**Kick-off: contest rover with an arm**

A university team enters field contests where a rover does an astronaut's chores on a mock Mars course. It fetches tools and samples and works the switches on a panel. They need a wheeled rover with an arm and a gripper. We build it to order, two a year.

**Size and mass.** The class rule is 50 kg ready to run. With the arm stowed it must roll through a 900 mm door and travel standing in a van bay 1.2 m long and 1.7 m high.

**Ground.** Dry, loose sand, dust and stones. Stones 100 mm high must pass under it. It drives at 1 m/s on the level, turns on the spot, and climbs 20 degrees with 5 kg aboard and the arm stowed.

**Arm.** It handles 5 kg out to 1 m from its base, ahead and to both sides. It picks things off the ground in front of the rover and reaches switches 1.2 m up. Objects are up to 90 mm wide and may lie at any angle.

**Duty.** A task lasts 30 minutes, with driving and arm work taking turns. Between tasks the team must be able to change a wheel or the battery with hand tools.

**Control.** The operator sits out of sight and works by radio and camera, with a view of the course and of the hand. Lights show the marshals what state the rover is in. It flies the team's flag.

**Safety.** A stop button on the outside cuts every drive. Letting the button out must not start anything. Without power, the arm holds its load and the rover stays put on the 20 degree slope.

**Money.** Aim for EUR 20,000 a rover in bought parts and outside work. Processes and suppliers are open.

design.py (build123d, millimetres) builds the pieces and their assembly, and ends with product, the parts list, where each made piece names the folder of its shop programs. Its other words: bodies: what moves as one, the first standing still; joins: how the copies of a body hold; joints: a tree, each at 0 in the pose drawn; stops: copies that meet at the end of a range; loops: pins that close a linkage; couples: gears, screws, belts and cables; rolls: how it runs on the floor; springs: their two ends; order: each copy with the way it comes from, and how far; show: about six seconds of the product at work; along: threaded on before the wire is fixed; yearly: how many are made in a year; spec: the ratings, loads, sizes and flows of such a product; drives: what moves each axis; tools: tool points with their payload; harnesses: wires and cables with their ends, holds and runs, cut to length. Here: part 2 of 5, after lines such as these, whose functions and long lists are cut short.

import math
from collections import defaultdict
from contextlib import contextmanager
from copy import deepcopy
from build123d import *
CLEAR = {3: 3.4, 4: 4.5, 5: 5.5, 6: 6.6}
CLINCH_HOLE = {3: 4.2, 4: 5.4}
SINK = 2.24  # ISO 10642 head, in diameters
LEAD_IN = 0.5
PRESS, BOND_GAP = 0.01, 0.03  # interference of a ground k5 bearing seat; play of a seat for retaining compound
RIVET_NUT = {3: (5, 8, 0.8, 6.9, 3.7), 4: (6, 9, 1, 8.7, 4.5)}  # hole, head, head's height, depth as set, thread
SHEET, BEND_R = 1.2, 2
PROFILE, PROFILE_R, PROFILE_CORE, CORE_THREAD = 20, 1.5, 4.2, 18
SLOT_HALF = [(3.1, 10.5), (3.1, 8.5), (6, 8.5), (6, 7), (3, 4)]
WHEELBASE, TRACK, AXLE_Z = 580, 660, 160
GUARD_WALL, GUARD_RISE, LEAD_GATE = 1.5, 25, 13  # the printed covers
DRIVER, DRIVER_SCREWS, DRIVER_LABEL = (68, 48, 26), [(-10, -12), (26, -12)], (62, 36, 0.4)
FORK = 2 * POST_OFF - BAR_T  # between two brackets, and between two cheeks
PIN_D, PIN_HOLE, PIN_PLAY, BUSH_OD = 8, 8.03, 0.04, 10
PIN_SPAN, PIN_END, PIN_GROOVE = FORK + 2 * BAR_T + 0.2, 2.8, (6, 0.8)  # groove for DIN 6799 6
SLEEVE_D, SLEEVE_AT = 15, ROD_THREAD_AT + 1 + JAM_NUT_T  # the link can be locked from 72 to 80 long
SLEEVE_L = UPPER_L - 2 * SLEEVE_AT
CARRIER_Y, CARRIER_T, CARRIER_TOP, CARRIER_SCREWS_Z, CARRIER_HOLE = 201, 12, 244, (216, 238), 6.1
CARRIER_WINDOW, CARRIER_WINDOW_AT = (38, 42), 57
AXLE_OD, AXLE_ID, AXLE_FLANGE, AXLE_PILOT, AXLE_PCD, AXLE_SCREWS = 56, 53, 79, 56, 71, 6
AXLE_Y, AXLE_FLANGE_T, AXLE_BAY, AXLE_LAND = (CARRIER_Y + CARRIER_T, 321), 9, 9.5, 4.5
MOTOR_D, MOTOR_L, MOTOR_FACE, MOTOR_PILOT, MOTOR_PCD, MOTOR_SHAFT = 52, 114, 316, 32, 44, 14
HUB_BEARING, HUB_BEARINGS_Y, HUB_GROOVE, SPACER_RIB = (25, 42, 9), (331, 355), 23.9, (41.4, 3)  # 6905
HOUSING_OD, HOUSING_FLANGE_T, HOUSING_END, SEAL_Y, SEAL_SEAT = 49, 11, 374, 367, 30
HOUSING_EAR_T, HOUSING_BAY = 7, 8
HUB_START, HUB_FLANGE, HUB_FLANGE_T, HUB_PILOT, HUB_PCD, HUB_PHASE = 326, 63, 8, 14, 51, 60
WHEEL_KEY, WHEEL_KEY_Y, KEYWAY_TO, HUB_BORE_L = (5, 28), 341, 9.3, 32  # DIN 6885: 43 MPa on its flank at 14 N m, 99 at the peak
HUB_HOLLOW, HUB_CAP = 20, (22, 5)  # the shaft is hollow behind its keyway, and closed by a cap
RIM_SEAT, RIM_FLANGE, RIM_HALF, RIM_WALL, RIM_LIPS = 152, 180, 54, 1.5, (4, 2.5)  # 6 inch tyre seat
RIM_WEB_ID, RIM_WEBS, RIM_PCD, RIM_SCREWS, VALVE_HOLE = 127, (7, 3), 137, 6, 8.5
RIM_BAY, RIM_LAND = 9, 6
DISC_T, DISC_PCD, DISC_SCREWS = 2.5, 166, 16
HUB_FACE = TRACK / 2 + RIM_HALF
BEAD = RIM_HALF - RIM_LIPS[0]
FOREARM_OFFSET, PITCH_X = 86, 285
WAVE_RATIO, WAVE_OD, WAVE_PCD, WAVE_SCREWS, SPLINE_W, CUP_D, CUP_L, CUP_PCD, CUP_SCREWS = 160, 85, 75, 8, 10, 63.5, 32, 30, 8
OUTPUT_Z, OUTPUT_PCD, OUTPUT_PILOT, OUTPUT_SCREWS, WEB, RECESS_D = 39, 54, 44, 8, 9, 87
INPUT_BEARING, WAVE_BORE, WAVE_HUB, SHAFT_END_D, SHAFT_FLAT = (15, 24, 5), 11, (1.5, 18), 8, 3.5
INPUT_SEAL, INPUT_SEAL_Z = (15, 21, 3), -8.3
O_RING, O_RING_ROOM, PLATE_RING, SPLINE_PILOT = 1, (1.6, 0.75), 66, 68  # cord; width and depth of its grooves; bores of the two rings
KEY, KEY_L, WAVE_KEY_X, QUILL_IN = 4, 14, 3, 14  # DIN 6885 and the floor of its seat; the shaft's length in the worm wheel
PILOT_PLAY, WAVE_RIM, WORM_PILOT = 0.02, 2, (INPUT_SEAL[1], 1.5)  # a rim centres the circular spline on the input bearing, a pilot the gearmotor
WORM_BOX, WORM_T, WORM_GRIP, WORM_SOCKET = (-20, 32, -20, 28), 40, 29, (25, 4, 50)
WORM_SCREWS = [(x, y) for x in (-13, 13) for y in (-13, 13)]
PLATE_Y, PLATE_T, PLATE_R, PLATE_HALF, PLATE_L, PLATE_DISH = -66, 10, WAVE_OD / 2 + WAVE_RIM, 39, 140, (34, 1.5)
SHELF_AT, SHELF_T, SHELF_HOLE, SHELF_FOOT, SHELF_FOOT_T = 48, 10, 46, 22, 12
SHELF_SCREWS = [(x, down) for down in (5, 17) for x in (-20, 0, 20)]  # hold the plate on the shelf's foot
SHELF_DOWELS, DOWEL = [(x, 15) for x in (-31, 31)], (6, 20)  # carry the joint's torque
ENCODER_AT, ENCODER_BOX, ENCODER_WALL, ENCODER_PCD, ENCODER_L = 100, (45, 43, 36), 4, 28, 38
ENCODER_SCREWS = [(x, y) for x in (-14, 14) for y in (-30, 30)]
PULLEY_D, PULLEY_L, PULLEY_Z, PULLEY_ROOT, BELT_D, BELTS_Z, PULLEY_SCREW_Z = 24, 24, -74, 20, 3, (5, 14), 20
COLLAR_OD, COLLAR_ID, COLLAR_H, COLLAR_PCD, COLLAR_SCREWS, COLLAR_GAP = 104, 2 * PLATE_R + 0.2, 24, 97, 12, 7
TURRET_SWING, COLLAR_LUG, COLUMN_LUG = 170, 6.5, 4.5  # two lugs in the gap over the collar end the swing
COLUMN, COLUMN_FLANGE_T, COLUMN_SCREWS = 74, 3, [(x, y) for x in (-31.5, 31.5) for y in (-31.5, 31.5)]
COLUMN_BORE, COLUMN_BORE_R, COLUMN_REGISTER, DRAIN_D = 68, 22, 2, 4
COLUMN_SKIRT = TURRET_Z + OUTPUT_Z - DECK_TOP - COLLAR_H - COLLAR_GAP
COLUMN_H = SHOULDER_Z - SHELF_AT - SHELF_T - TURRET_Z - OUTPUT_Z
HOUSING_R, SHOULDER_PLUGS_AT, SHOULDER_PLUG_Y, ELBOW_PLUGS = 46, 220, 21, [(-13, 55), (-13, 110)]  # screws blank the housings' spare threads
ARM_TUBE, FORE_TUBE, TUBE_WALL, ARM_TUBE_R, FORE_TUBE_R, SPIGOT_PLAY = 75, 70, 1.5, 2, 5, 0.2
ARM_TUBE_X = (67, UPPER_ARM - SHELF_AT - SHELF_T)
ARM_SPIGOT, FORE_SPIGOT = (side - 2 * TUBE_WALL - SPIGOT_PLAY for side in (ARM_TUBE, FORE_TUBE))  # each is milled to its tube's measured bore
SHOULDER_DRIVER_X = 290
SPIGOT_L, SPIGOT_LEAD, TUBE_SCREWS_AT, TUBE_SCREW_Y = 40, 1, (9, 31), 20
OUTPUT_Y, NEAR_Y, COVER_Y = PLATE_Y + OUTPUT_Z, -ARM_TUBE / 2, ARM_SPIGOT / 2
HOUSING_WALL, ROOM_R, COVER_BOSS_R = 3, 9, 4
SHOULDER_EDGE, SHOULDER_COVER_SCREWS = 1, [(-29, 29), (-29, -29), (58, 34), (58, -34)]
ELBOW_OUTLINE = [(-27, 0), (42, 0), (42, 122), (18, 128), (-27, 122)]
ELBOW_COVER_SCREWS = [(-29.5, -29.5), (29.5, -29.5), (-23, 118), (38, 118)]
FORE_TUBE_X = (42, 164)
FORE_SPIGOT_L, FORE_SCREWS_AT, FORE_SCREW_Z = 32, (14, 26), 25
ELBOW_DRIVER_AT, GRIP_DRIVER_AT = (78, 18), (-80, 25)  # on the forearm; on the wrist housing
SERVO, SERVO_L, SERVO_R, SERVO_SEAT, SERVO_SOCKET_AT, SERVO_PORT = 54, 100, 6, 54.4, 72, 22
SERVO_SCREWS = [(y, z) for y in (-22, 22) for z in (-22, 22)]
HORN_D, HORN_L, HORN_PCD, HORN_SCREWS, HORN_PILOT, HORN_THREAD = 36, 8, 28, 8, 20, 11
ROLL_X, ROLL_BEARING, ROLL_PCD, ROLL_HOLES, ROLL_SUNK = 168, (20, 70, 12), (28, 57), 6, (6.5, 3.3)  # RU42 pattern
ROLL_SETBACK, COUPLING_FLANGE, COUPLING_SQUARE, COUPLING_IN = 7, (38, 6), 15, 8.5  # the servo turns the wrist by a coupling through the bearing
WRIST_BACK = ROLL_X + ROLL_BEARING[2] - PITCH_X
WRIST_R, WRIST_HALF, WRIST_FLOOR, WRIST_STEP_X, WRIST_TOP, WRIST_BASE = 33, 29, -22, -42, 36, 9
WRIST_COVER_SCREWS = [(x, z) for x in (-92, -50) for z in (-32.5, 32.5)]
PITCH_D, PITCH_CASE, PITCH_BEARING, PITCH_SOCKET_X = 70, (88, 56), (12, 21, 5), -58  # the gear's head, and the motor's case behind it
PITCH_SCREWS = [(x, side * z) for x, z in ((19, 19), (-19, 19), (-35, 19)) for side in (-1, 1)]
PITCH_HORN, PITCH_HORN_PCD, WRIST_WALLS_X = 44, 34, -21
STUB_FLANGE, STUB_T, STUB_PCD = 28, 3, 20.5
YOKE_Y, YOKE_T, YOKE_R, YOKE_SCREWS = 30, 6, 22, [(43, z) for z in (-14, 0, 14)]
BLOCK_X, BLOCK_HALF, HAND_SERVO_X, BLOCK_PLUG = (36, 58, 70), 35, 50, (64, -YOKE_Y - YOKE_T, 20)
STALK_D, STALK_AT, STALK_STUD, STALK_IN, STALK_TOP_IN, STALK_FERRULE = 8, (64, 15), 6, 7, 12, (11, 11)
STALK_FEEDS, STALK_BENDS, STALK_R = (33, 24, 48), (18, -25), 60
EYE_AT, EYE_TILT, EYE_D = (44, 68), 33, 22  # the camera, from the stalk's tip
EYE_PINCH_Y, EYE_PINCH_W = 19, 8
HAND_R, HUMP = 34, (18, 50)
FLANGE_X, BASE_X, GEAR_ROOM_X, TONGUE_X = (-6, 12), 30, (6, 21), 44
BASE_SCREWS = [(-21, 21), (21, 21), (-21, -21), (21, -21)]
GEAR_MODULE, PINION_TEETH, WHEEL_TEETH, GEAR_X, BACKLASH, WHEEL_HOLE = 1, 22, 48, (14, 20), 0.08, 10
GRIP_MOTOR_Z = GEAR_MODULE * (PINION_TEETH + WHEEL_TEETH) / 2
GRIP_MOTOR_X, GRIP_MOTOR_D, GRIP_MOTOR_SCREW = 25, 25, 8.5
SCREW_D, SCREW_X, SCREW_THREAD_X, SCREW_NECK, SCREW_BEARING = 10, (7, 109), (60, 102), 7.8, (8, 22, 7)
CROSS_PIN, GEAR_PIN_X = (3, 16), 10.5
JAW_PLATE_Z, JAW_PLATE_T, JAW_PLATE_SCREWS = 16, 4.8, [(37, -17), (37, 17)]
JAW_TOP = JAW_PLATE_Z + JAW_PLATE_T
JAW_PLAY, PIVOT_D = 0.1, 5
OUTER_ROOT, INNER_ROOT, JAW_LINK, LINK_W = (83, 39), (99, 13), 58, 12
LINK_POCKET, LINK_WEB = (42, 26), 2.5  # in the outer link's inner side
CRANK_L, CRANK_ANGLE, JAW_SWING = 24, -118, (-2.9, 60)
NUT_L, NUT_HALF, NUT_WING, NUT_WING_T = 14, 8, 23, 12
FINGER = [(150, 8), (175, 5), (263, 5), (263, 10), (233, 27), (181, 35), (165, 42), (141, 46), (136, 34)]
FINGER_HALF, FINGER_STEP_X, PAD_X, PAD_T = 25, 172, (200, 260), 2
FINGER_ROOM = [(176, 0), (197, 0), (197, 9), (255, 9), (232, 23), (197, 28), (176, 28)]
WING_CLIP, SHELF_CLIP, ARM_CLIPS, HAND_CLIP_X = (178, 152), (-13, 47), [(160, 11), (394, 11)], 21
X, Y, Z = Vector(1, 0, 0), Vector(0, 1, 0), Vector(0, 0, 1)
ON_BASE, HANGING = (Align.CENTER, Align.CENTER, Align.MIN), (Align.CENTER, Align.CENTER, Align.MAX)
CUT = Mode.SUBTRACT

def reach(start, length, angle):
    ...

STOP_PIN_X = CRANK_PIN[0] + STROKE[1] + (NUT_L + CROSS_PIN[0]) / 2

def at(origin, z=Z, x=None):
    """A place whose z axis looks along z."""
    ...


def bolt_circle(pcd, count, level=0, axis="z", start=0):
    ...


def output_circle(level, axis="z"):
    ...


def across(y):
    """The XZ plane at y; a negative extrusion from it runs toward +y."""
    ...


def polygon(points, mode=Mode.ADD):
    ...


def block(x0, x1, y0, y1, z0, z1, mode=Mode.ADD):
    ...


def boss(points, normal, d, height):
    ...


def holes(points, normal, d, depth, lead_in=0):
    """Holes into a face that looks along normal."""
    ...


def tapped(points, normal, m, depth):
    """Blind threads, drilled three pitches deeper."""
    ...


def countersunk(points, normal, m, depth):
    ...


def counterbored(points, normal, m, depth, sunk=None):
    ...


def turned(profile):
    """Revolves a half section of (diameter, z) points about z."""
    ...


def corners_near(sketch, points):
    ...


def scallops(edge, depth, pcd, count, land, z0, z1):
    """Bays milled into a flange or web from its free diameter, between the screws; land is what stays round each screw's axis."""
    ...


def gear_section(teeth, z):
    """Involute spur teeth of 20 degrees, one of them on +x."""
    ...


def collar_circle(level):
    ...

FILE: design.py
def make_pivot_pin():
    d, groove, end = PIN_D - PIN_PLAY, PIN_SPAN / 2, PIN_SPAN / 2 + PIN_END
    half = [(d, groove), (PIN_GROOVE[0], groove), (PIN_GROOVE[0], groove + PIN_GROOVE[1]), (d, groove + PIN_GROOVE[1]),
            (d, end - LEAD_IN), (d - 2 * LEAD_IN, end), (0, end)]
    with BuildPart() as pin:
        turned([(size, -z) for size, z in half[::-1]] + half)
    return pin.part


def make_link_sleeve():
    with BuildPart() as sleeve:
        Cylinder(SLEEVE_D / 2, SLEEVE_L, align=ON_BASE)
        chamfer(sleeve.edges().filter_by(GeomType.CIRCLE), 1)
        holes([(0, 0, SLEEVE_L)], Z, 8, SLEEVE_L)
    return sleeve.part


# ================================================================ wheel drive; z runs outward along the axle
def make_carrier():
    top, outer = CARRIER_TOP - AXLE_Z, CARRIER_T
    with BuildPart() as carrier:
        with BuildSketch() as outline:
            Circle(AXLE_FLANGE / 2 + 1.5)
            Rectangle(FORK, top, align=(Align.CENTER, Align.MIN))
            fillet(corners_near(outline, [(-FORK / 2, 23), (FORK / 2, 23)]), 8)
            Circle(AXLE_PILOT / 2, mode=CUT)
            with Locations((0, CARRIER_WINDOW_AT)):
                RectangleRounded(*CARRIER_WINDOW, 8, mode=CUT)
        extrude(amount=outer)
        holes([(0, 0, outer)], Z, AXLE_PILOT, outer, LEAD_IN)
        counterbored(bolt_circle(AXLE_PCD, AXLE_SCREWS), -Z, 4, outer)
        for side in (-1, 1):
            tapped([(side * FORK / 2, z - AXLE_Z, outer / 2) for z in CARRIER_SCREWS_Z], X * side, 6, 11)
    return carrier.part


def turned_axle_tube():
    length, wall, pilot, flange = AXLE_Y[1] - AXLE_Y[0], MOTOR_FACE - AXLE_Y[0], AXLE_PILOT - 0.04, AXLE_FLANGE_T
    with BuildPart() as tube:
        turned([(AXLE_ID, -2), (pilot - 1, -2), (pilot, -1.5), (pilot, 0), (AXLE_FLANGE, 0), (AXLE_FLANGE, flange), (AXLE_OD, flange),
                (AXLE_OD, length - flange), (AXLE_FLANGE, length - flange), (AXLE_FLANGE, length), (pilot, length), (pilot, length + 1.5),
                (pilot - 1, length + 2), (MOTOR_PILOT + 0.05, length + 2), (MOTOR_PILOT + 0.05, wall), (AXLE_ID, wall)])
    return tube.part


def make_axle_tube():
    length = AXLE_Y[1] - AXLE_Y[0]
    with BuildPart() as tube:
        add(turned_axle_tube())
        scallops(AXLE_FLANGE, AXLE_BAY, AXLE_PCD, AXLE_SCREWS, AXLE_LAND, 0, length)
        holes(bolt_circle(AXLE_PCD, AXLE_SCREWS), -Z, 4, AXLE_FLANGE_T)
        holes(bolt_circle(AXLE_PCD, AXLE_SCREWS, length), Z, 4, AXLE_FLANGE_T)
        holes(bolt_circle(MOTOR_PCD, 4, length + 2, start=45), Z, CLEAR[5], AXLE_Y[1] + 2 - MOTOR_FACE)
    return tube.part


def turned_bearing_housing():
    bore, end = HUB_BEARING[1], HOUSING_END - AXLE_Y[1]
    seat, groove = HUB_BEARINGS_Y[0] - AXLE_Y[1], HUB_BEARINGS_Y[1] + HUB_BEARING[2] - AXLE_Y[1]
    with BuildPart() as housing:  # groove for DIN 472 42
        turned([(AXLE_PILOT + 1, 0), (AXLE_FLANGE, 0), (AXLE_FLANGE, HOUSING_EAR_T), (62, HOUSING_EAR_T), (62, HOUSING_FLANGE_T),
                (HOUSING_OD, HOUSING_FLANGE_T), (HOUSING_OD, end), (bore + 1, end), (bore, end - 1), (bore, groove + 1.85), (44.5, groove + 1.85),
                (44.5, groove), (bore, groove), (bore, seat), (38, seat), (38, 8), (AXLE_PILOT, 8), (AXLE_PILOT, LEAD_IN)])
    return housing.part


def make_bearing_housing():
    with BuildPart() as housing:
        add(turned_bearing_housing())
        scallops(AXLE_FLANGE, HOUSING_BAY, AXLE_PCD, AXLE_SCREWS, AXLE_LAND, 0, HOUSING_EAR_T)
        holes(bolt_circle(AXLE_PCD, AXLE_SCREWS), -Z, CLEAR[4], HOUSING_EAR_T)
    return housing.part


def make_bearing_spacer():
    """Lies between the inner rings, and backs the outer bearing while the shaft is pressed in; its rib keeps it in the middle until then."""
    bore, length, (rib, rib_w) = HUB_BEARING[0] + 0.2, HUB_BEARINGS_Y[1] - HUB_BEARINGS_Y[0] - HUB_BEARING[2], SPACER_RIB
    half = [(bore, 0), (SEAL_SEAT, 0), (SEAL_SEAT, (length - rib_w) / 2), (rib, (length - rib_w) / 2)]
    with BuildPart() as spacer:
        turned(half + [(d, length - z) for d, z in half[::-1]])
    return spacer.part


def make_hub_shaft():
    d, face, bore, (cap, cap_t) = HUB_BEARING[0] + PRESS, HUB_FACE - HUB_START, MOTOR_SHAFT + 0.02, HUB_CAP
    groove, shoulder = HUB_BEARINGS_Y[0] - HUB_START, HUB_BEARINGS_Y[1] + HUB_BEARING[2] - HUB_START
    with BuildPart() as hub:  # groove for DIN 471 25
        turned([(bore, LEAD_IN), (bore + 1, 0), (d - 1, 0), (d, LEAD_IN), (d, groove - 1.3), (HUB_GROOVE, groove - 1.3), (HUB_GROOVE, groove), (d, groove),
                (d, shoulder), (SEAL_SEAT - 1, shoulder), (SEAL_SEAT, shoulder + 1.5), (SEAL_SEAT, face - HUB_FLANGE_T), (HUB_FLANGE, face - HUB_FLANGE_T),
                (HUB_FLANGE, face), (cap, face), (cap, face - cap_t), (HUB_HOLLOW, face - cap_t), (HUB_HOLLOW, HUB_BORE_L + 3), (bore, HUB_BORE_L)])
        block(0, KEYWAY_TO, -WHEEL_KEY[0] / 2, WHEEL_KEY[0] / 2, 0, face, CUT)
        holes(bolt_circle(HUB_PCD, 4, face, start=HUB_PHASE), Z, 6, HUB_FLANGE_T)
    return hub.part


def make_hub_cap():
    """Closes the hub shaft and centres the wheel disc; the flange's face is z = 0."""
    d, depth, pilot = HUB_CAP[0] + 0.04, HUB_CAP[1], HUB_PILOT - 0.1
    with BuildPart() as cap:
        turned([(0, -depth), (d - 1, -depth), (d, LEAD_IN - depth), (d, -0.2), (pilot, -0.2), (pilot, 4), (pilot - 2, 5), (0, 5)])
    return cap.part


def turned_rim(web, lip):
    inside, face = RIM_SEAT - 2 * RIM_WALL, BEAD + lip
    with BuildPart() as rim:
        turned([(RIM_WEB_ID, 0), (RIM_SEAT - 1, 0), (RIM_SEAT, LEAD_IN), (RIM_SEAT, BEAD), (RIM_FLANGE - 2, BEAD), (RIM_FLANGE, BEAD + 1), (RIM_FLANGE, face),
                (inside + lip, face), (inside, face - lip / 2), (inside, web), (RIM_WEB_ID, web)])
    return rim.part


def rim_half(web, lip):
    add(turned_rim(web, lip))
    scallops(RIM_WEB_ID, RIM_BAY, RIM_PCD, RIM_SCREWS, RIM_LAND, 0, web)


def make_outer_rim():
    with BuildPart() as rim:
        rim_half(RIM_WEBS[0], RIM_LIPS[0])
        holes(bolt_circle(RIM_PCD, RIM_SCREWS), -Z, 5, RIM_WEBS[0])
        holes(bolt_circle(DISC_PCD, DISC_SCREWS, RIM_HALF), Z, 3, RIM_LIPS[0])
    return rim.part


def make_inner_rim():
    with BuildPart() as rim:
        rim_half(RIM_WEBS[1], RIM_LIPS[1])
        holes(bolt_circle(RIM_PCD, RIM_SCREWS), -Z, CLEAR[5], RIM_WEBS[1])
        holes([(0, RIM_SEAT / 2, RIM_HALF / 2)], Y, VALVE_HOLE, 2 * RIM_WALL)  # for the inner tube's valve
    return rim.part


def make_wheel_disc():
    with BuildPart() as disc:
        with BuildSketch():
            Circle(RIM_FLANGE / 2)
            Circle(HUB_PILOT / 2, mode=CUT)
        extrude(amount=DISC_T)
        holes(bolt_circle(HUB_PCD, 4, DISC_T, start=HUB_PHASE), Z, CLEAR[6], DISC_T)
        countersunk(bolt_circle(DISC_PCD, DISC_SCREWS, DISC_T), Z, 3, DISC_T)
    return disc.part


# ================================================================ turret, shoulder and elbow
def cartridge_seat():
    """The rim for the circular spline, the input bearing's seat and the bore for the seal and the gearmotor's pilot are bored in one set-up."""
    boss([(0, 0, -PLATE_T)], Z, 2 * PLATE_R, PLATE_T + WAVE_RIM)
    holes([(0, 0, WAVE_RIM)], Z, WAVE_OD + PILOT_PLAY, WAVE_RIM, 0.3)
    holes([(0, 0, 0)], Z, INPUT_BEARING[1] + BOND_GAP, INPUT_BEARING[2], LEAD_IN)
    holes([(0, 0, 0)], Z, INPUT_SEAL[1] + PILOT_PLAY, PLATE_T)
    with BuildSketch() as groove:
        Circle((PLATE_RING + O_RING + O_RING_ROOM[0]) / 2)
        Circle((PLATE_RING + O_RING - O_RING_ROOM[0]) / 2, mode=CUT)
    extrude(groove.sketch, -O_RING_ROOM[1], mode=CUT)
    counterbored(bolt_circle(WAVE_PCD, WAVE_SCREWS, -PLATE_T, start=22.5), -Z, 4, PLATE_T)


def make_joint_plate():
    """x runs from the joint's axis to the encoder; the inner face is z = 0."""
    with BuildPart() as plate:
        with BuildSketch() as outline:
            Circle(PLATE_R)
            Rectangle(PLATE_L, 2 * PLATE_HALF, align=(Align.MIN, Align.CENTER))
            fillet([v for v in outline.vertices() if v.X > 1], 12)
            with Locations((ENCODER_AT + 2, 0)):
                RectangleRounded(58, 48, 7, mode=CUT)
        extrude(amount=-PLATE_T)
        cartridge_seat()
        holes([(0, 0, -PLATE_T)], -Z, *PLATE_DISH)
        holes([(0, 0, PLATE_DISH[1] - PLATE_T)], -Z, INPUT_SEAL[1] + PILOT_PLAY, 1, 0.3)
        counterbored([(SHELF_AT + down, y, -PLATE_T) for y, down in SHELF_SCREWS], -Z, 5, PLATE_T)
        holes([(SHELF_AT + down, y, 0) for y, down in SHELF_DOWELS], Z, DOWEL[0] + 0.02, PLATE_T, LEAD_IN)
        holes([(ENCODER_AT + x, y, 0) for x, y in ENCODER_SCREWS], Z, 4, PLATE_T)
    return plate.part


def shelf_foot(half):
    """What both shelves share: the foot that the joint plate is screwed and dowelled to, and the hole in the middle."""
    block(-half, half, PLATE_Y, PLATE_Y + SHELF_FOOT_T, -SHELF_FOOT, 0)
    holes([(0, 0, 0)], Z, SHELF_HOLE, SHELF_FOOT)
    tapped([(x, PLATE_Y, -down) for x, down in SHELF_SCREWS if down < SHELF_T], -Y, 5, 13)
    holes([(x, PLATE_Y, -down) for x, down in SHELF_SCREWS if down > SHELF_T], -Y, 5, SHELF_FOOT_T)
    holes([(x, PLATE_Y, -down) for x, down in SHELF_DOWELS], -Y, DOWEL[0] - 0.02, SHELF_FOOT_T)


def spigot(plane, side, radius, length):
    """A square plug for an arm tube, with a lead-in at its end."""
    with BuildPart(mode=Mode.PRIVATE) as plug:
        with BuildSketch(plane):
            RectangleRounded(side, side, radius)
        extrude(amount=length)
        chamfer(plug.faces().sort_by(Axis(plane.origin, plane.z_dir))[-1].edges(), SPIGOT_LEAD)
    add(plug.part)


def make_shoulder_shelf():
    half = [(PLATE_HALF, PLATE_Y), (PLATE_HALF, -46), (50, -34), (50, 36), (38, SHELF_CLIP[1])]
    with BuildPart() as shelf:
        with BuildSketch() as outline:
            polygon(half + [(-x, y) for x, y in half[::-1]])
            fillet([v for v in outline.vertices() if v.Y > PLATE_Y + 1], 7)
        extrude(amount=-SHELF_T)
        with BuildSketch(Plane.XY.offset(-SHELF_T)):
            RectangleRounded(COLUMN_BORE - 0.1, COLUMN_BORE - 0.1, COLUMN_BORE_R)
        extrude(amount=-COLUMN_REGISTER)
        shelf_foot(PLATE_HALF)
        counterbored([(x, y, 0) for x, y in COLUMN_SCREWS], Z, 5, SHELF_T)
        tapped([(*SHELF_CLIP, -SHELF_T / 2)], Y, 4, 8)
    return shelf.part


def make_elbow_shelf():
    """Closes the upper arm's tube and carries the elbow's plate."""
    with BuildPart() as shelf:
        block(-ARM_TUBE / 2, ARM_TUBE / 2, PLATE_Y, ARM_TUBE / 2, -SHELF_T, 0)
        spigot(Plane.YX.offset(SHELF_T), ARM_SPIGOT, 3, SPIGOT_L)
        with BuildSketch(Plane.XY.offset(-6)):
            RectangleRounded(ARM_SPIGOT - 11, ARM_SPIGOT - 6, 9)
        extrude(amount=-SPIGOT_L - SHELF_T, mode=CUT)
        shelf_foot(ARM_TUBE / 2)
        for side in (-1, 1):
            holes([(side * ARM_SPIGOT / 2, y, -SHELF_T - off) for y in (-TUBE_SCREW_Y, TUBE_SCREW_Y) for off in TUBE_SCREWS_AT], X * side, 5, 7)
    return shelf.part


def stop_lug(outside, low, high):
    """A stretch of the collar's ring about +x; two of them leave the turret its swing."""
    with BuildSketch(Plane.XY.offset(low)) as section:
        Circle(outside / 2)
        Circle(COLLAR_ID / 2, mode=CUT)
        polygon([(0, 0), *[reach((0, 0), COLLAR_OD, side * (180 - TURRET_SWING) / 2) for side in (-1, 1)]], Mode.INTERSECT)
    extrude(section.sketch, high - low)


def make_turret_collar():
    """Guards the turret's cartridge and carries its end stop."""
    with BuildPart() as collar:
        Cylinder(COLLAR_OD / 2, COLLAR_H, align=ON_BASE)
        holes([(0, 0, 0)], -Z, COLLAR_ID, COLLAR_H, LEAD_IN)
        stop_lug(COLLAR_OD, COLLAR_H, COLLAR_H + COLLAR_LUG)
        holes(collar_circle(COLLAR_H), Z, CLEAR[3], COLLAR_H)
    return collar.part


def make_turret_column():
    """Its floor is the lid of the turret's gear; what falls in through the shelf leaves by the drains."""
    with BuildPart() as column:
        with BuildSketch():
            RectangleRounded(COLUMN, COLUMN, 3)
        extrude(amount=COLUMN_H)
        boss([(0, 0, -COLUMN_SKIRT)], Z, COLLAR_OD, COLUMN_SKIRT + COLUMN_FLANGE_T)
        stop_lug(COLLAR_OD - 0.4, -COLUMN_SKIRT - COLUMN_LUG, -COLUMN_SKIRT)
        with BuildSketch(Plane.XY.offset(WEB)):
            RectangleRounded(COLUMN_BORE, COLUMN_BORE, COLUMN_BORE_R)
        extrude(amount=COLUMN_H, mode=CUT)
        holes([(0, 0, -COLUMN_SKIRT)], -Z, RECESS_D, COLUMN_SKIRT)
        holes([(0, 0, 0)], -Z, OUTPUT_PILOT + 0.04, 2.3, LEAD_IN)
        holes(output_circle(0), -Z, CLEAR[6], WEB)
        tapped([(x, y, COLUMN_H) for x, y in COLUMN_SCREWS], Z, 5, 13)
        for outward in (-X, Y):
            holes([outward * COLUMN / 2 + Z * (WEB + DRAIN_D / 2 + 0.2)], outward, DRAIN_D, DRAIN_D)
    return column.part


def output_seat():
    """What the shoulder and elbow housings share: recess, pilot and screws of the cartridge, and the gearmotor's pilot bore and threads."""
    holes([(0, NEAR_Y, 0)], -Y, RECESS_D, OUTPUT_Y - NEAR_Y)
    holes([(0, OUTPUT_Y, 0)], -Y, OUTPUT_PILOT + 0.04, 2.3, LEAD_IN)
    holes([(0, OUTPUT_Y + WEB, 0)], Y, WORM_PILOT[0] + PILOT_PLAY, WEB, 0.3)
    countersunk(output_circle(OUTPUT_Y + WEB, "y"), Y, 6, WEB)
    holes([(a, OUTPUT_Y, b) for a, b in WORM_SCREWS], -Y, 4, WEB)


def shoulder_outline(y):
    x, z = ARM_TUBE_X[0], ARM_TUBE / 2
    tangent = reach((0, 0), HOUSING_R, math.degrees(math.atan2(z, x) + math.acos(HOUSING_R / math.hypot(x, z))))
    with BuildSketch(across(y)) as outline:
        with BuildLine():
            ThreePointArc(tangent, (-HOUSING_R, 0), (tangent[0], -tangent[1]))
            Polyline((tangent[0], -tangent[1]), (x, -z), (x, z), tangent)
        make_face()
    return outline.sketch


SHOULDER_PLUGS = [Pos(0, side * SHOULDER_PLUG_Y, 0) * Rot(0, 90 - SHOULDER_PLUGS_AT, 0) * Pos(0, 0, HOUSING_R) for side in (-1, 1)]


def make_shoulder_housing():
    channel, end = ARM_SPIGOT - 11, ARM_TUBE_X[0] + SPIGOT_L
    with BuildPart() as housing:
        extrude(shoulder_outline(NEAR_Y), COVER_Y - NEAR_Y, dir=Y)
        chamfer(housing.faces().sort_by(Axis.Y)[0].edges(), SHOULDER_EDGE)
        spigot(Plane.YZ.offset(ARM_TUBE_X[0]), ARM_SPIGOT, 3, SPIGOT_L)
        with BuildSketch(across(COVER_Y)) as room:
            half = [(end + 15, channel / 2), (44, channel / 2), (28, 39), (-8, 43), (-43, 8)]
            polygon(half + [(x, -z) for x, z in half[::-1]])
            fillet(room.vertices(), 9)
        extrude(amount=COVER_Y - OUTPUT_Y - WEB, mode=CUT)
        with BuildSketch(across(OUTPUT_Y + WEB)):
            with Locations((end, 0)):
                RectangleRounded(2 * (end - HOUSING_R - 2), channel, 9)
        extrude(amount=13, mode=CUT)
        output_seat()
        tapped([(x, COVER_Y, z) for x, z in SHOULDER_COVER_SCREWS], Y, 3, 8)
        for side in (-1, 1):
            holes([(ARM_TUBE_X[0] + off, y, side * ARM_SPIGOT / 2) for y in (-TUBE_SCREW_Y, TUBE_SCREW_Y) for off in TUBE_SCREWS_AT], Z * side, 5, 7)
        for plug in SHOULDER_PLUGS:
            tapped([plug.position], plug.z_axis.direction, 4, 12)
            holes([plug.position], plug.z_axis.direction, 4, 4, (SINK - 1) * 2)
    return housing.part


def housing_cover(outline, screws, window_at, window):
    with BuildPart() as cover:
        extrude(outline, SHEET, dir=Y)
        holes([(x, SHEET, z) for x, z in screws], Y, CLEAR[3], SHEET)
        with BuildSketch(across(SHEET)):  # for the motor's plug
            with Locations(window_at):
                RectangleRounded(*window, 3)
        extrude(amount=SHEET, mode=CUT)
    return cover.part


def make_shoulder_cover():
    return housing_cover(shoulder_outline(0), SHOULDER_COVER_SCREWS, (WORM_SOCKET[0], -WORM_SOCKET[1]), (20, 24))


def elbow_outline(y):
    with BuildSketch(across(y)) as outline:
        Circle(HOUSING_R)
        polygon(ELBOW_OUTLINE)
        fillet(corners_near(outline, [(ELBOW_OUTLINE[0][0], 37), (ELBOW_OUTLINE[1][0], 19)]), 12)
    return outline.sketch


def make_elbow_housing():
    root, end = Plane.YZ.offset(FORE_TUBE_X[0]).shift_origin((FORE_TUBE_X[0], 0, FOREARM_OFFSET)), FORE_TUBE_X[0] + FORE_SPIGOT_L
    with BuildPart() as housing:
        extrude(elbow_outline(NEAR_Y), COVER_Y - NEAR_Y, dir=Y)
        spigot(root, FORE_SPIGOT, 4, FORE_SPIGOT_L)
        with BuildSketch(root):
            RectangleRounded(FORE_SPIGOT - 10, FORE_SPIGOT - 6, 9)
        extrude(amount=FORE_SPIGOT_L, mode=CUT)
        nut_x, nut_y = (a + b for a, b in zip(ELBOW_DRIVER_AT, DRIVER_SCREWS[0]))
        block(nut_x - 5, end, nut_y - 7, nut_y + 7, FOREARM_OFFSET, FOREARM_OFFSET + FORE_TUBE / 2, CUT)  # room for the driver's rivet nut
        for floor, low in ((OUTPUT_Y + WEB, -HOUSING_R), (NEAR_Y + 4, HOUSING_R + 1)):
            with BuildSketch(across(COVER_Y)):
                add(Plane.XZ.to_local_coords(elbow_outline(0)))
                offset(amount=-HOUSING_WALL)
                with Locations(*ELBOW_COVER_SCREWS):
                    Circle(COVER_BOSS_R, mode=CUT)
                with Locations((0, low)):
                    Rectangle(3 * HOUSING_R, 3 * HOUSING_R, align=(Align.CENTER, Align.MAX), mode=CUT)
                offset(amount=-ROOM_R)
                offset(amount=ROOM_R)
            extrude(amount=COVER_Y - floor, dir=-Y, mode=CUT)
        output_seat()
        tapped([(x, COVER_Y, z) for x, z in ELBOW_COVER_SCREWS], Y, 3, 8)
        holes([(x, NEAR_Y, z) for x, z in ELBOW_PLUGS], -Y, 3, 5)
        for side in (-1, 1):
            holes([(FORE_TUBE_X[0] + off, side * FORE_SPIGOT / 2, FOREARM_OFFSET + z) for z in (-FORE_SCREW_Z, FORE_SCREW_Z) for off in FORE_SCREWS_AT], Y * side, 4, 9)
    return housing.part


def make_elbow_cover():
    return housing_cover(elbow_outline(0), ELBOW_COVER_SCREWS, (WORM_SOCKET[1], WORM_SOCKET[0]), (24, 20))


def wave_seat():
    """(diameter, z) of the collar, the wave generator's seat and the groove for DIN 6799 9."""
    d, (collar, end) = WAVE_BORE - 0.02, WAVE_HUB
    return [(INPUT_BEARING[0] - BOND_GAP, 0), (18, 0), (18, collar), (d, collar), (d, end), (9, end), (9, end + 1.3), (d, end + 1.3), (d, end + 3),
            (d - 1, end + 3.5)]


def key_seat():
    with BuildSketch(Plane.YZ.offset(WAVE_KEY_X)) as seat:
        with Locations((0, sum(WAVE_HUB) / 2)):
            SlotOverall(KEY_L, KEY, rotation=90)
    extrude(seat.sketch, KEY, mode=CUT)


def make_joint_shaft():
    d, start, step, end = SHAFT_END_D - 0.02, PULLEY_Z - 1, PULLEY_Z + PULLEY_L, OUTPUT_Z + WEB + QUILL_IN
    with BuildPart() as shaft:
        turned([(0, start), (d - 1, start), (d, start + LEAD_IN), (d, step), (INPUT_BEARING[0] - 1, step), (INPUT_BEARING[0] - BOND_GAP, step + LEAD_IN),
                *wave_seat(), (d, WAVE_HUB[1] + 3.5), (d, end - LEAD_IN), (d - 1, end), (0, end)])
        key_seat()
        block(SHAFT_FLAT, d, -d, d, OUTPUT_Z + WEB - 2, end, CUT)  # drives in the worm wheel's D bore
        block(SHAFT_FLAT, d, -d, d, step - 10, step - 1, CUT)  # for the pulley's set screw
    return shaft.part


def make_turret_shaft():
    d, start, step = SHAFT_END_D - 0.02, -PLATE_T - 22, INPUT_SEAL_Z - 1
    with BuildPart() as shaft:
        turned([(0, start), (d - 1, start), (d, start + LEAD_IN), (d, step), (INPUT_BEARING[0] - 1, step), (INPUT_BEARING[0] - BOND_GAP, step + LEAD_IN),
                *wave_seat(), (0, WAVE_HUB[1] + 3.5)])
        key_seat()
        block(SHAFT_FLAT, d, -d, d, start, -PLATE_T - 0.5, CUT)
    return shaft.part


def make_pulley():
    with BuildPart() as pulley:
        Cylinder(PULLEY_D / 2, PULLEY_L, align=ON_BASE)
        chamfer(pulley.edges().filter_by(GeomType.CIRCLE), LEAD_IN)
        with BuildSketch(Plane.XZ):
            with Locations(*[(PULLEY_ROOT / 2 + BELT_D, z) for z in BELTS_Z]):
                SlotOverall(2 * BELT_D, BELT_D)
        revolve(axis=Axis.Z, mode=CUT)
        holes([(0, 0, PULLEY_L)], Z, SHAFT_END_D, PULLEY_L, LEAD_IN)
        holes([(PULLEY_D / 2, 0, PULLEY_SCREW_Z)], X, 4, PULLEY_D / 2)
    return pulley.part


def make_encoder_housing():
    height = ENCODER_BOX[2]
    with BuildPart() as housing:
        with BuildSketch():
            RectangleRounded(*ENCODER_BOX[:2], 3)
        extrude(amount=height)
        with BuildSketch():
            RectangleRounded(ENCODER_BOX[0], 72, 3)
            with Locations(*ENCODER_SCREWS):
                SlotOverall(7.5, CLEAR[4], mode=CUT)  # to tension the belts
        extrude(amount=ENCODER_WALL)
        holes([(0, 0, 0)], -Z, 37, height - ENCODER_WALL, LEAD_IN)
        block(-2, 2, -PLATE_HALF, 0, 0, height - ENCODER_WALL, CUT)  # lets the encoder's lead in from the side
        holes([(0, 0, height)], Z, 20.3, ENCODER_WALL)
        holes(bolt_circle(ENCODER_PCD, 3, height), Z, CLEAR[3], ENCODER_WALL)
    return housing.part


def square_tube(side, radius, start, end):
    with BuildSketch(Plane.YZ.offset(start)) as section:
        RectangleRounded(side, side, radius)
        RectangleRounded(side - 2 * TUBE_WALL, side - 2 * TUBE_WALL, radius - TUBE_WALL, mode=CUT)
    extrude(section.sketch, end - start)


ARM_TUBE_SCREWS_X = [x for off in TUBE_SCREWS_AT for x in (ARM_TUBE_X[0] + off, ARM_TUBE_X[1] - off)]
FORE_SCREWS_X = [FORE_TUBE_X[0] + off for off in FORE_SCREWS_AT] + [FORE_TUBE_X[1] - off for off in FORE_SCREWS_AT]
SHOULDER_DRIVER = at((SHOULDER_DRIVER_X, ARM_TUBE / 2, -8), Y, -X)


def make_upper_arm_tube():
    with BuildPart() as tube:
        square_tube(ARM_TUBE, ARM_TUBE_R, *ARM_TUBE_X)
        holes([(x, y, ARM_TUBE / 2) for x in ARM_TUBE_SCREWS_X for y in (-TUBE_SCREW_Y, TUBE_SCREW_Y)], Z, CLEAR[5], ARM_TUBE)
        holes([(SHOULDER_DRIVER * Pos(x, y)).position for x, y in DRIVER_SCREWS], Y, RIVET_NUT[3][0], TUBE_WALL)
        holes([(x, ARM_TUBE / 2, z) for x, z in ARM_CLIPS], Y, RIVET_NUT[4][0], TUBE_WALL)
    return tube.part


def make_forearm_tube():
    with BuildPart() as tube:
        square_tube(FORE_TUBE, FORE_TUBE_R, *FORE_TUBE_X)
        holes([(x, FORE_TUBE / 2, z) for x in FORE_SCREWS_X for z in (-FORE_SCREW_Z, FORE_SCREW_Z)], Y, CLEAR[4], FORE_TUBE)
        holes([(ELBOW_DRIVER_AT[0] + x, ELBOW_DRIVER_AT[1] + y, FORE_TUBE / 2) for x, y in DRIVER_SCREWS], Z, RIVET_NUT[3][0], TUBE_WALL)
        holes([(ROLL_X - ROLL_SETBACK - SERVO_SOCKET_AT, FORE_TUBE / 2, 0)], Y, SERVO_PORT, TUBE_WALL)  # for the roll servo's plug
    return tube.part


# ================================================================ wrist
def servo_seat(x, depth):
    with BuildSketch(Plane.YZ.offset(x)) as seat:
        RectangleRounded(SERVO_SEAT, SERVO_SEAT, 4.5)
    extrude(seat.sketch, depth, mode=CUT)

def make_roll_bulkhead():
    """The roll bearing's seat is x = 0."""
    rim, floor = FORE_TUBE_X[1] - ROLL_X, ROLL_SETBACK + HORN_L
    with BuildPart() as bulkhead:
        with BuildSketch(Plane.YZ):
            RectangleRounded(FORE_TUBE, FORE_TUBE, FORE_TUBE_R)
        extrude(amount=rim)
        spigot(Plane.ZY.offset(-rim), FORE_SPIGOT, 4, FORE_SPIGOT_L)
        servo_seat(-floor, -FORE_SPIGOT_L)
        holes([(0, 0, 0)], X, 49, floor)
        counterbored([(0, y, z) for y, z in SERVO_SCREWS], X, 4, floor, floor / 2)
        tapped(bolt_circle(ROLL_PCD[1], ROLL_HOLES, axis="x"), X, 3, 9)
        for side in (-1, 1):
            holes([(rim - off, side * FORE_SPIGOT / 2, z) for z in (-FORE_SCREW_Z, FORE_SCREW_Z) for off in FORE_SCREWS_AT], Y * side, 4, 9)
    return bulkhead.part


def make_roll_coupling():
    """On the servo's horn. Its stub centres the roll bearing. Its greased square slides in the wrist housing, so the two bearings aren't braced,
    and the housing draws off it once its six screws are out."""
    (flange, flange_t), stub, width = COUPLING_FLANGE, ROLL_BEARING[0] - 0.02, ROLL_BEARING[2] - LEAD_IN
    face = flange_t - ROLL_SETBACK
    with BuildPart() as coupling:
        turned([(0, -ROLL_SETBACK), (flange, -ROLL_SETBACK), (flange, face), (stub, face), (stub, width), (0, width)])
        spigot(Plane.XY.offset(width).rotated((0, 0, 45)), COUPLING_SQUARE - PILOT_PLAY, 2, COUPLING_IN + LEAD_IN)
        holes([(0, 0, -ROLL_SETBACK)], -Z, HORN_PILOT + 0.03, 2.8, LEAD_IN)
        counterbored(bolt_circle(HORN_PCD, HORN_SCREWS, face), Z, 3, flange_t)
    return coupling.part


def make_wrist_housing():
    back = WRIST_BACK + 1
    with BuildPart() as housing:
        with BuildSketch(Plane.XZ):
            Circle(WRIST_R)
            polygon([(0, WRIST_R), (WRIST_STEP_X, WRIST_TOP), (WRIST_STEP_X, -WRIST_TOP), (0, -WRIST_R)])
        extrude(amount=WRIST_HALF, both=True)
        block(back, WRIST_STEP_X, -FORE_TUBE / 2, WRIST_HALF, -WRIST_TOP, WRIST_TOP)
        boss([(back, 0, 0)], -X, 40, 1)
        with BuildSketch(across(WRIST_HALF)):
            RectangleRounded(-2 * (WRIST_BACK + WRIST_BASE), PITCH_CASE[1] + 2, 9)
            with Locations((WRIST_WALLS_X, 0)):
                Rectangle(2 * WRIST_R, 3 * WRIST_R, align=(Align.MIN, Align.CENTER))
        extrude(amount=WRIST_HALF - WRIST_FLOOR, mode=CUT)
        with BuildSketch(across(WRIST_FLOOR)):
            with Locations((WRIST_BACK + WRIST_BASE, 0)):
                RectangleRounded(50, PITCH_CASE[1] + 2, 9, align=(Align.MIN, Align.CENTER))
        extrude(amount=9, mode=CUT)
        holes([(0, -WRIST_HALF, 0)], -Y, PITCH_BEARING[1] + BOND_GAP, PITCH_BEARING[2], LEAD_IN)
        holes([(0, -WRIST_HALF, 0)], -Y, PITCH_BEARING[1] - 2.5, WRIST_HALF)
        countersunk([(x, -WRIST_HALF, z) for x, z in PITCH_SCREWS], -Y, 4, WRIST_HALF)
        holes(bolt_circle(ROLL_PCD[0], ROLL_HOLES, WRIST_BACK, "x"), -X, CLEAR[3], WRIST_BASE + 2)
        with BuildSketch(Plane.YZ.offset(WRIST_BACK)):
            RectangleRounded(COUPLING_SQUARE, COUPLING_SQUARE, 2)
        extrude(amount=WRIST_BASE, mode=CUT)
        tapped([(x, WRIST_HALF, z) for x, z in WRIST_COVER_SCREWS], Y, 3, 8)
        holes([(GRIP_DRIVER_AT[0] + x, GRIP_DRIVER_AT[1] + y, WRIST_TOP) for x, y in DRIVER_SCREWS], Z, 3, 10)
    return housing.part


def make_wrist_cover():
    with BuildSketch(Plane.XZ) as outline:
        with Locations((WRIST_STEP_X, 0)):
            RectangleRounded(WRIST_STEP_X - WRIST_BACK - 1, 2 * WRIST_TOP, 2, align=(Align.MAX, Align.CENTER))
    return housing_cover(outline.sketch, WRIST_COVER_SCREWS, (PITCH_SOCKET_X, 0), (18, 32))


def yoke_plate():
    with BuildSketch() as outline:
        Circle(YOKE_R)
        Rectangle(BLOCK_X[1] - 0.1, 2 * YOKE_R, align=(Align.MIN, Align.CENTER))
    extrude(outline.sketch, YOKE_T)
    countersunk([(x, y, YOKE_T) for x, y in YOKE_SCREWS], Z, 4, YOKE_T)


def make_drive_cheek():
    with BuildPart() as cheek:
        yoke_plate()
        holes([(0, 0, 0)], -Z, HORN_PILOT + 0.03, YOKE_T, LEAD_IN)
        holes(bolt_circle(PITCH_HORN_PCD, HORN_SCREWS, YOKE_T), Z, CLEAR[4], YOKE_T)
    return cheek.part


def make_idle_cheek():
    with BuildPart() as cheek:
        yoke_plate()
        holes([(0, 0, YOKE_T)], Z, PITCH_BEARING[0], YOKE_T, LEAD_IN)
        holes(bolt_circle(STUB_PCD, 3, YOKE_T), Z, 3, YOKE_T)
    return cheek.part


def make_stub_axle():
    d, end = PITCH_BEARING[0] - 0.02, WRIST_HALF - PITCH_BEARING[2] - YOKE_Y - YOKE_T
    with BuildPart() as stub:
        turned([(0, end), (d - 1, end), (d, end + LEAD_IN), (d, 0), (STUB_FLANGE, 0), (STUB_FLANGE, STUB_T - LEAD_IN), (STUB_FLANGE - 1, STUB_T), (0, STUB_T)])
        holes(bolt_circle(STUB_PCD, 3, STUB_T), Z, CLEAR[3], STUB_T)
    return stub.part


def make_wrist_block():
    back, rim, front = BLOCK_X
    with BuildPart() as wrist:
        with BuildSketch(Plane.YZ.offset(back)):
            RectangleRounded(2 * YOKE_Y, 2 * BLOCK_HALF, 5)
        extrude(amount=rim - back)
        with BuildSketch(Plane.YZ.offset(rim)):
            RectangleRounded(2 * (YOKE_Y + YOKE_T), 2 * BLOCK_HALF, 5)
        extrude(amount=front - rim)
        servo_seat(HAND_SERVO_X, front)
        holes([(back, 0, 0)], -X, 28, HAND_SERVO_X - back)
        counterbored([(back, y, z) for y, z in SERVO_SCREWS], -X, 4, HAND_SERVO_X - back)
        for side in (-1, 1):
            tapped([(x, side * YOKE_Y, z) for x, z in YOKE_SCREWS], Y * side, 4, 11)
        holes([(*STALK_AT, BLOCK_HALF)], Z, STALK_STUD, 10)
        holes([BLOCK_PLUG], -Y, 3, 10)
    return wrist.part


def stalk_path():
    """Start, middle (None on a straight) and end of each stretch, and the heading at the tip."""
    here, heading, stretches = (0, 0), 90, []
    for feed, bend in zip(STALK_FEEDS, (*STALK_BENDS, 0)):
        stretches.append((here, None, here := reach(here, feed, heading)))
        if bend:
            inward = heading + math.copysign(90, bend)
            centre = reach(here, STALK_R, inward)
            stretches.append((here, reach(centre, -STALK_R, inward + bend / 2), here := reach(centre, -STALK_R, inward + bend)))
            heading += bend
    return stretches, heading


EYE = Pos(EYE_AT[0], 0, EYE_AT[1]) * Rot(0, 90 + EYE_TILT, 0)


def make_camera_holder():
    with BuildPart() as holder:
        with BuildSketch(Plane.XZ):
            polygon([(-4, 0), (5, 0), (14, 22), (34, 42), (42, 56), (32, 60), (14, 46), (4, 28)])
            with Locations((14, 33), (21, 41), (29, 47)):
                Circle(2.2, mode=CUT)
        extrude(amount=3, both=True)
        boss([(0, 0, 3)], -Z, 12, STALK_TOP_IN + 3)
        with Locations(EYE):
            Cylinder(EYE_D / 2 + 4, 20)
            with Locations((0, EYE_PINCH_Y - 1)):
                Box(EYE_PINCH_W, 11, 10)
                Box(1.5, 20, 20, mode=CUT)
            with Locations(at((0, EYE_PINCH_Y, 0), X)):
                Cylinder(CLEAR[3] / 2, EYE_PINCH_W, mode=CUT)
            Cylinder(EYE_D / 2 + 0.1, 40, mode=CUT)
        holes([(0, 0, -STALK_TOP_IN)], -Z, STALK_STUD + 0.4, STALK_TOP_IN + 0.5, LEAD_IN)
    return holder.part


# ================================================================ gripper
HAND_FLAT = Vector(0, *HUMP) - Vector(0, *reach((0, 0), HAND_R, 20))
HAND_CLIP = Plane(Vector(HAND_CLIP_X, *HUMP) - 0.4 * HAND_FLAT, x_dir=X, z_dir=HAND_FLAT.cross(X))


def hand_outline(x):
    with BuildSketch(Plane.YZ.offset(x)) as outline:
        with BuildLine():
            right, left = reach((0, 0), HAND_R, 20), reach((0, 0), HAND_R, 160)
            ThreePointArc(left, (0, -HAND_R), right)
            Polyline(right, HUMP, (-HUMP[0], HUMP[1]), left)
        make_face()
    return outline.sketch


def gear_room():
    with BuildSketch(Plane.YZ.offset(GEAR_ROOM_X[0])) as room:
        Circle(GEAR_MODULE * WHEEL_TEETH / 2 + 2)
        with Locations((0, GRIP_MOTOR_Z)):
            Circle(GEAR_MODULE * PINION_TEETH / 2 + 2)
    extrude(room.sketch, GEAR_ROOM_X[1] - GEAR_ROOM_X[0], mode=CUT)


def make_gripper_flange():
    with BuildPart() as flange:
        extrude(hand_outline(FLANGE_X[0]), FLANGE_X[1] - FLANGE_X[0], dir=X)
        holes([(FLANGE_X[0], 0, 0)], -X, HORN_D + 14, -FLANGE_X[0])
        holes([(0, 0, 0)], -X, HORN_PILOT + 0.03, GEAR_ROOM_X[0], LEAD_IN)
        gear_room()
        counterbored(bolt_circle(HORN_PCD, HORN_SCREWS, GEAR_ROOM_X[0], "x"), X, 3, GEAR_ROOM_X[0])
        tapped([(FLANGE_X[1], y, z) for y, z in BASE_SCREWS], X, 3, 12)
    return flange.part


def make_gripper_base():
    with BuildPart() as base:
        extrude(hand_outline(FLANGE_X[1]), BASE_X - FLANGE_X[1], dir=X)
        with BuildSketch(Plane.YZ.offset(BASE_X)):
            RectangleRounded(48, 2 * JAW_PLATE_Z, 2)
        extrude(amount=TONGUE_X - BASE_X)
        gear_room()
        for x, outward in ((GEAR_ROOM_X[1], -X), (TONGUE_X, X)):
            holes([(x, 0, 0)], outward, SCREW_BEARING[1] + BOND_GAP, SCREW_BEARING[2], LEAD_IN)
        holes([(TONGUE_X, 0, 0)], X, 18, TONGUE_X)
        holes([(BASE_X, 0, GRIP_MOTOR_Z)], X, GRIP_MOTOR_D + 0.5, BASE_X - GRIP_MOTOR_X)
        holes([(BASE_X, 0, GRIP_MOTOR_Z)], X, 7.1, BASE_X)
        countersunk([(GEAR_ROOM_X[1], side * GRIP_MOTOR_SCREW, GRIP_MOTOR_Z) for side in (-1, 1)], -X, 3, 5)
        counterbored([(BASE_X, y, z) for y, z in BASE_SCREWS], X, 3, BASE_X)
        tapped([HAND_CLIP.origin], HAND_CLIP.z_dir, 4, 7)
        for side in (-1, 1):
            tapped([(x, y, side * JAW_PLATE_Z) for x, y in JAW_PLATE_SCREWS], Z * side, 4, 9)
    return base.part


def make_pinion():
    with BuildPart() as pinion:
        extrude(gear_section(PINION_TEETH, GEAR_X[0]), GEAR_X[1] - GEAR_X[0], dir=Z)
        boss([(0, 0, GEAR_X[0])], -Z, 14, GEAR_X[0] - SCREW_X[0])
        holes([(0, 0, GEAR_X[1])], Z, 4, GEAR_X[1])
        holes([(7, 0, GEAR_PIN_X)], X, 3, 7)
    return pinion.part


def make_screw_wheel():
    with BuildPart() as wheel:
        extrude(gear_section(WHEEL_TEETH, GEAR_X[0]), GEAR_X[1] - GEAR_X[0], dir=Z)
        boss([(0, 0, GEAR_X[0])], -Z, 16, GEAR_X[0] - SCREW_X[0])
        boss([(0, 0, GEAR_X[1])], Z, 12, GEAR_ROOM_X[1] - GEAR_X[1])
        holes([(0, 0, GEAR_ROOM_X[1])], Z, SCREW_BEARING[0], GEAR_ROOM_X[1])
        holes([(CROSS_PIN[1] / 2, 0, GEAR_PIN_X)], X, CROSS_PIN[0] - 0.02, CROSS_PIN[1])
        holes(bolt_circle(30, 6, GEAR_X[1], start=30), Z, WHEEL_HOLE, GEAR_X[1] - GEAR_X[0])
    return wheel.part


def make_lead_screw():
    (start, end), (first, last), d, shoulder = SCREW_X, SCREW_THREAD_X, SCREW_BEARING[0] - 0.02, TONGUE_X
    with BuildPart() as screw:  # a cross pin in its tip stops the crosshead when the fingers are open
        turned([(0, start), (d - 1, start), (d, start + LEAD_IN), (d, shoulder), (SCREW_D, shoulder), (SCREW_D, first - 4), (SCREW_NECK, first - 4),
                (SCREW_NECK, first), (SCREW_D, first), (SCREW_D, last - 1), (SCREW_NECK, last), (SCREW_NECK, end - LEAD_IN), (SCREW_NECK - 1, end), (0, end)])
        holes([(d / 2, 0, GEAR_PIN_X)], X, CROSS_PIN[0] + 0.02, d)
        holes([(d / 2, 0, STOP_PIN_X)], X, CROSS_PIN[0] - 0.02, d)
    return screw.part


def make_crosshead():
    with BuildPart() as nut:
        Box(NUT_L, 2 * NUT_HALF, 2 * (JAW_PLATE_Z - 0.05))
        Box(NUT_L, 2 * NUT_WING, NUT_WING_T)
        with BuildSketch():
            with GridLocations(0, 2 * NUT_WING, 1, 2):
                SlotOverall(23, PIVOT_D + 0.1, rotation=90)
        extrude(amount=NUT_WING_T, both=True, mode=CUT)
        holes([(NUT_L / 2, 0, 0)], X, SCREW_D, NUT_L)
    return nut.part


def make_jaw_plate():
    half = [(BASE_X + 0.2, 24), (48, 24), (OUTER_ROOT[0] + 3, OUTER_ROOT[1] + 12), (INNER_ROOT[0] + 7, INNER_ROOT[1] + 3)]
    with BuildPart() as plate:
        with BuildSketch() as outline:
            polygon(half + [(x, -y) for x, y in half[::-1]])
            fillet([v for v in outline.vertices() if v.X > TONGUE_X], 7)
        extrude(amount=JAW_PLATE_T)
        countersunk([(x, y, JAW_PLATE_T) for x, y in JAW_PLATE_SCREWS], Z, 4, JAW_PLATE_T)
        for side in (-1, 1):
            holes([(OUTER_ROOT[0], side * OUTER_ROOT[1], JAW_PLATE_T)], Z, PIVOT_D + 0.03, JAW_PLATE_T)
            holes([(INNER_ROOT[0], side * INNER_ROOT[1], JAW_PLATE_T)], Z, 4, JAW_PLATE_T)
    return plate.part


def make_outer_link():
    half, pin = JAW_PLATE_Z - JAW_PLAY, reach((0, 0), CRANK_L, CRANK_ANGLE)
    with BuildPart() as link:
        with BuildSketch() as outline:
            SlotCenterPoint((JAW_LINK / 2, 0), (JAW_LINK, 0), LINK_W)
            SlotCenterPoint((pin[0] / 2, pin[1] / 2), pin, LINK_W)
            fillet(corners_near(outline, [reach((0, 0), 7, CRANK_ANGLE / 2)]), 7)
        extrude(amount=half, both=True)
        block(-CRANK_L, CRANK_L, -2 * CRANK_L, -LINK_W / 2, -NUT_WING_T / 2 - 0.3, NUT_WING_T / 2 + 0.3, CUT)  # the fork round the crosshead's wing
        with BuildSketch(across(LINK_W / 2 - LINK_WEB)):
            with Locations((JAW_LINK / 2 + 2, 0)):
                RectangleRounded(*LINK_POCKET, 4.5)
        extrude(amount=LINK_W, mode=CUT)
        holes([(*pin, half)], Z, PIVOT_D - 0.02, 2 * half)
        for side in (-1, 1):
            tapped([(x, 0, side * half) for x in (0, JAW_LINK)], Z * side, 4, 7)
    return link.part


def make_inner_link():
    with BuildPart() as link:
        with BuildSketch():
            SlotCenterPoint((JAW_LINK / 2, 0), (JAW_LINK, 0), LINK_W - 1)
        extrude(amount=JAW_PLATE_T)
        holes([(x, 0, JAW_PLATE_T) for x in (0, JAW_LINK)], Z, PIVOT_D + 0.03, JAW_PLATE_T)
    return link.part


OUTER_TIP, INNER_TIP = reach(OUTER_ROOT, JAW_LINK, 0), reach(INNER_ROOT, JAW_LINK, 0)


def make_finger():
    with BuildPart() as finger:
        with BuildSketch():
            polygon(FINGER)
            with Locations(OUTER_TIP):
                Circle(7.5)
        extrude(amount=FINGER_HALF, both=True)
        block(120, OUTER_TIP[0] + 8, 0, 50, -JAW_PLATE_Z - 0.1, JAW_PLATE_Z + 0.1, CUT)  # the fork for the outer link
        with BuildSketch():
            polygon(FINGER_ROOM)
        extrude(amount=FINGER_HALF - 4, both=True, mode=CUT)
        for side in (-1, 1):
            block(120, FINGER_STEP_X, 0, 50, side * JAW_TOP, side * FINGER_HALF, CUT)
            holes([(*INNER_TIP, side * JAW_TOP)], Z * side, 5, 10)  # heat-set insert M4
        holes([(*OUTER_TIP, JAW_TOP)], Z, PIVOT_D + 0.2, 2 * JAW_TOP)
    return finger.part


def make_finger_pad():
    with BuildPart() as pad:
        with BuildSketch():
            RectangleRounded(PAD_X[1] - PAD_X[0], 2 * FINGER_HALF - 4, 2)
        extrude(amount=PAD_T)
    return pad.part


# ================================================================ standard parts
KEY_SIZE = {3: 2, 4: 2.5, 5: 3, 6: 4, 8: 5}


def hex_socket(top, flats, depth):
    with BuildSketch(Plane.XY.offset(top)) as socket:
        RegularPolygon(flats / 2, 6, major_radius=False)
    extrude(socket.sketch, -depth, mode=CUT)


def shank(d, length):
    return [(0, -length), (0.8 * d, -length), (d, 0.1 * d - length)]


def make_button_screw(d, length):
    head, high = {3: 5.7, 4: 7.6, 5: 9.5, 6: 10.5, 8: 14}[d], 0.55 * d
    with BuildPart() as screw:
        turned([*shank(d, length), (d, 0), (head, 0), (head, 0.15 * high), (0.9 * head, 0.4 * high), (0.5 * head, high), (0, high)])
        hex_socket(high, KEY_SIZE[d], 0.6 * high)
    return screw.part


def make_cap_screw(d, length):
    head, flats = {3: (5.5, 2.5), 4: (7, 3), 5: (8.5, 4), 6: (10, 5)}[d]
    with BuildPart() as screw:
        turned([*shank(d, length), (d, 0), (head, 0), (head, d), (0, d)])
        hex_socket(d, flats, d / 2)
    return screw.part


def make_countersunk_screw(d, length):
    with BuildPart() as screw:
        turned([*shank(d, length), (d, (1 - SINK) * d / 2), (SINK * d, 0), (0, 0)])
        hex_socket(0, KEY_SIZE[d], 0.4 * d)
    return screw.part


def make_set_screw(d, length):
    with BuildPart() as screw:
        turned([*shank(d, length), (d, 0), (0, 0)])
        hex_socket(0, d / 2, 2)
    return screw.part


def make_shoulder_screw():
    with BuildPart() as screw:
        turned([*shank(4, 9.5), (4, -5), (PIVOT_D - 0.02, -5), (PIVOT_D - 0.02, 0), (8, 0), (8, 2.5), (7, 3), (0, 3)])
        hex_socket(3, 2.5, 2)
    return screw.part


def ring(bore, outside, width):
    with BuildPart() as part:
        Cylinder(outside / 2, width, align=ON_BASE)
        if bore:
            holes([(0, 0, width)], Z, bore, width)
    return part.part


def make_o_ring(bore):
    with BuildPart() as seal:
        Torus((bore + O_RING) / 2, O_RING / 2, align=ON_BASE)
    return seal.part


def make_hexagon(d, flats, length):
    """A nut, or a standoff tapped from both ends."""
    with BuildPart() as nut:
        with BuildSketch():
            RegularPolygon(flats / 2, 6, major_radius=False)
            Circle(d / 2, mode=CUT)
        extrude(amount=length)
    return nut.part


def make_cover_standoff():
    with BuildPart() as standoff:
        with BuildSketch():
            RegularPolygon(5.5 / 2, 6, major_radius=False)
        extrude(amount=GUARD_RISE)
        boss([(0, 0, 0)], -Z, 3, 6)
        holes([(0, 0, GUARD_RISE)], Z, 3, 8)
    return standoff.part


def make_slot_nut():
    """The profile's face is z = 0, its slot runs along x. A sprung ball bears on the slot's floor and keeps the nut where it is put."""
    half = [(2.9, -0.4), (2.9, -1.5), (5, -1.5), (5, -3.4), (3.4, -5)]
    with BuildPart() as nut:
        with BuildSketch(Plane.YZ.offset(-4.5)):
            polygon(half + [(-a, b) for a, b in half[::-1]])
        extrude(amount=12)
        holes([(0, 0, 0)], Z, 5, 5)
        with Locations((5, 0, SLOT_HALF[-1][1] - PROFILE / 2)):
            Sphere(1.5, align=ON_BASE)
    return nut.part


def make_clinch_nut(d):
    (body, high), neck = {3: (6.3, 1.5), 4: (7.9, 2)}[d], CLINCH_HOLE[d]
    with BuildPart() as nut:
        turned([(d, -0.9), (neck, -0.9), (neck, 0), (body, 0), (body, high), (d, high)])
    return nut.part


def make_rivet_nut(d):
    hole, head, high, depth, thread = RIVET_NUT[d]
    with BuildPart() as nut:
        turned([(d, -depth), (hole, -depth), (hole, 0), (head, 0), (head, high), (d + 0.7, high), (d + 0.7, thread - depth), (d, thread - depth)])
    return nut.part


def make_insert():
    with BuildPart() as insert:
        turned([(4, -8), (5, -8), (5, 0), (4, 0)])
    return insert.part


def make_open_ring(bore, outside, thick, gap):
    """An E-clip or circlip, open toward -x."""
    with BuildPart() as clip:
        turned([(bore, 0), (outside, 0), (outside, thick), (bore, thick)])
        block(-outside, 0, -gap / 2, gap / 2, 0, thick, CUT)
    return clip.part


def make_inner_ring(bore, outside, width):
    return ring(bore, bore + 0.32 * (outside - bore), width)


def make_outer_ring(bore, outside, width):
    return ring(bore + 0.32 * (outside - bore) + 0.1, outside, width)


def make_key(side, length):
    with BuildPart() as key:
        with BuildSketch(Plane.YZ):
            SlotOverall(length, side, rotation=90)
        extrude(amount=side)
    return key.part


def make_dowel(d, length):
    with BuildPart() as dowel:
        Cylinder(d / 2, length, align=ON_BASE)
        chamfer(dowel.edges().filter_by(GeomType.CIRCLE), d / 10)
    return dowel.part


def make_bush():
    with BuildPart() as bush:  # sold oversize for an H7 seat, drawn as pressed in
        turned([(PIN_D + 0.06, -9), (BUSH_OD - 1, -9), (BUSH_OD, -8.2), (BUSH_OD, 0), (15, 0), (15, 1), (PIN_D + 0.06, 1)])
    return bush.part
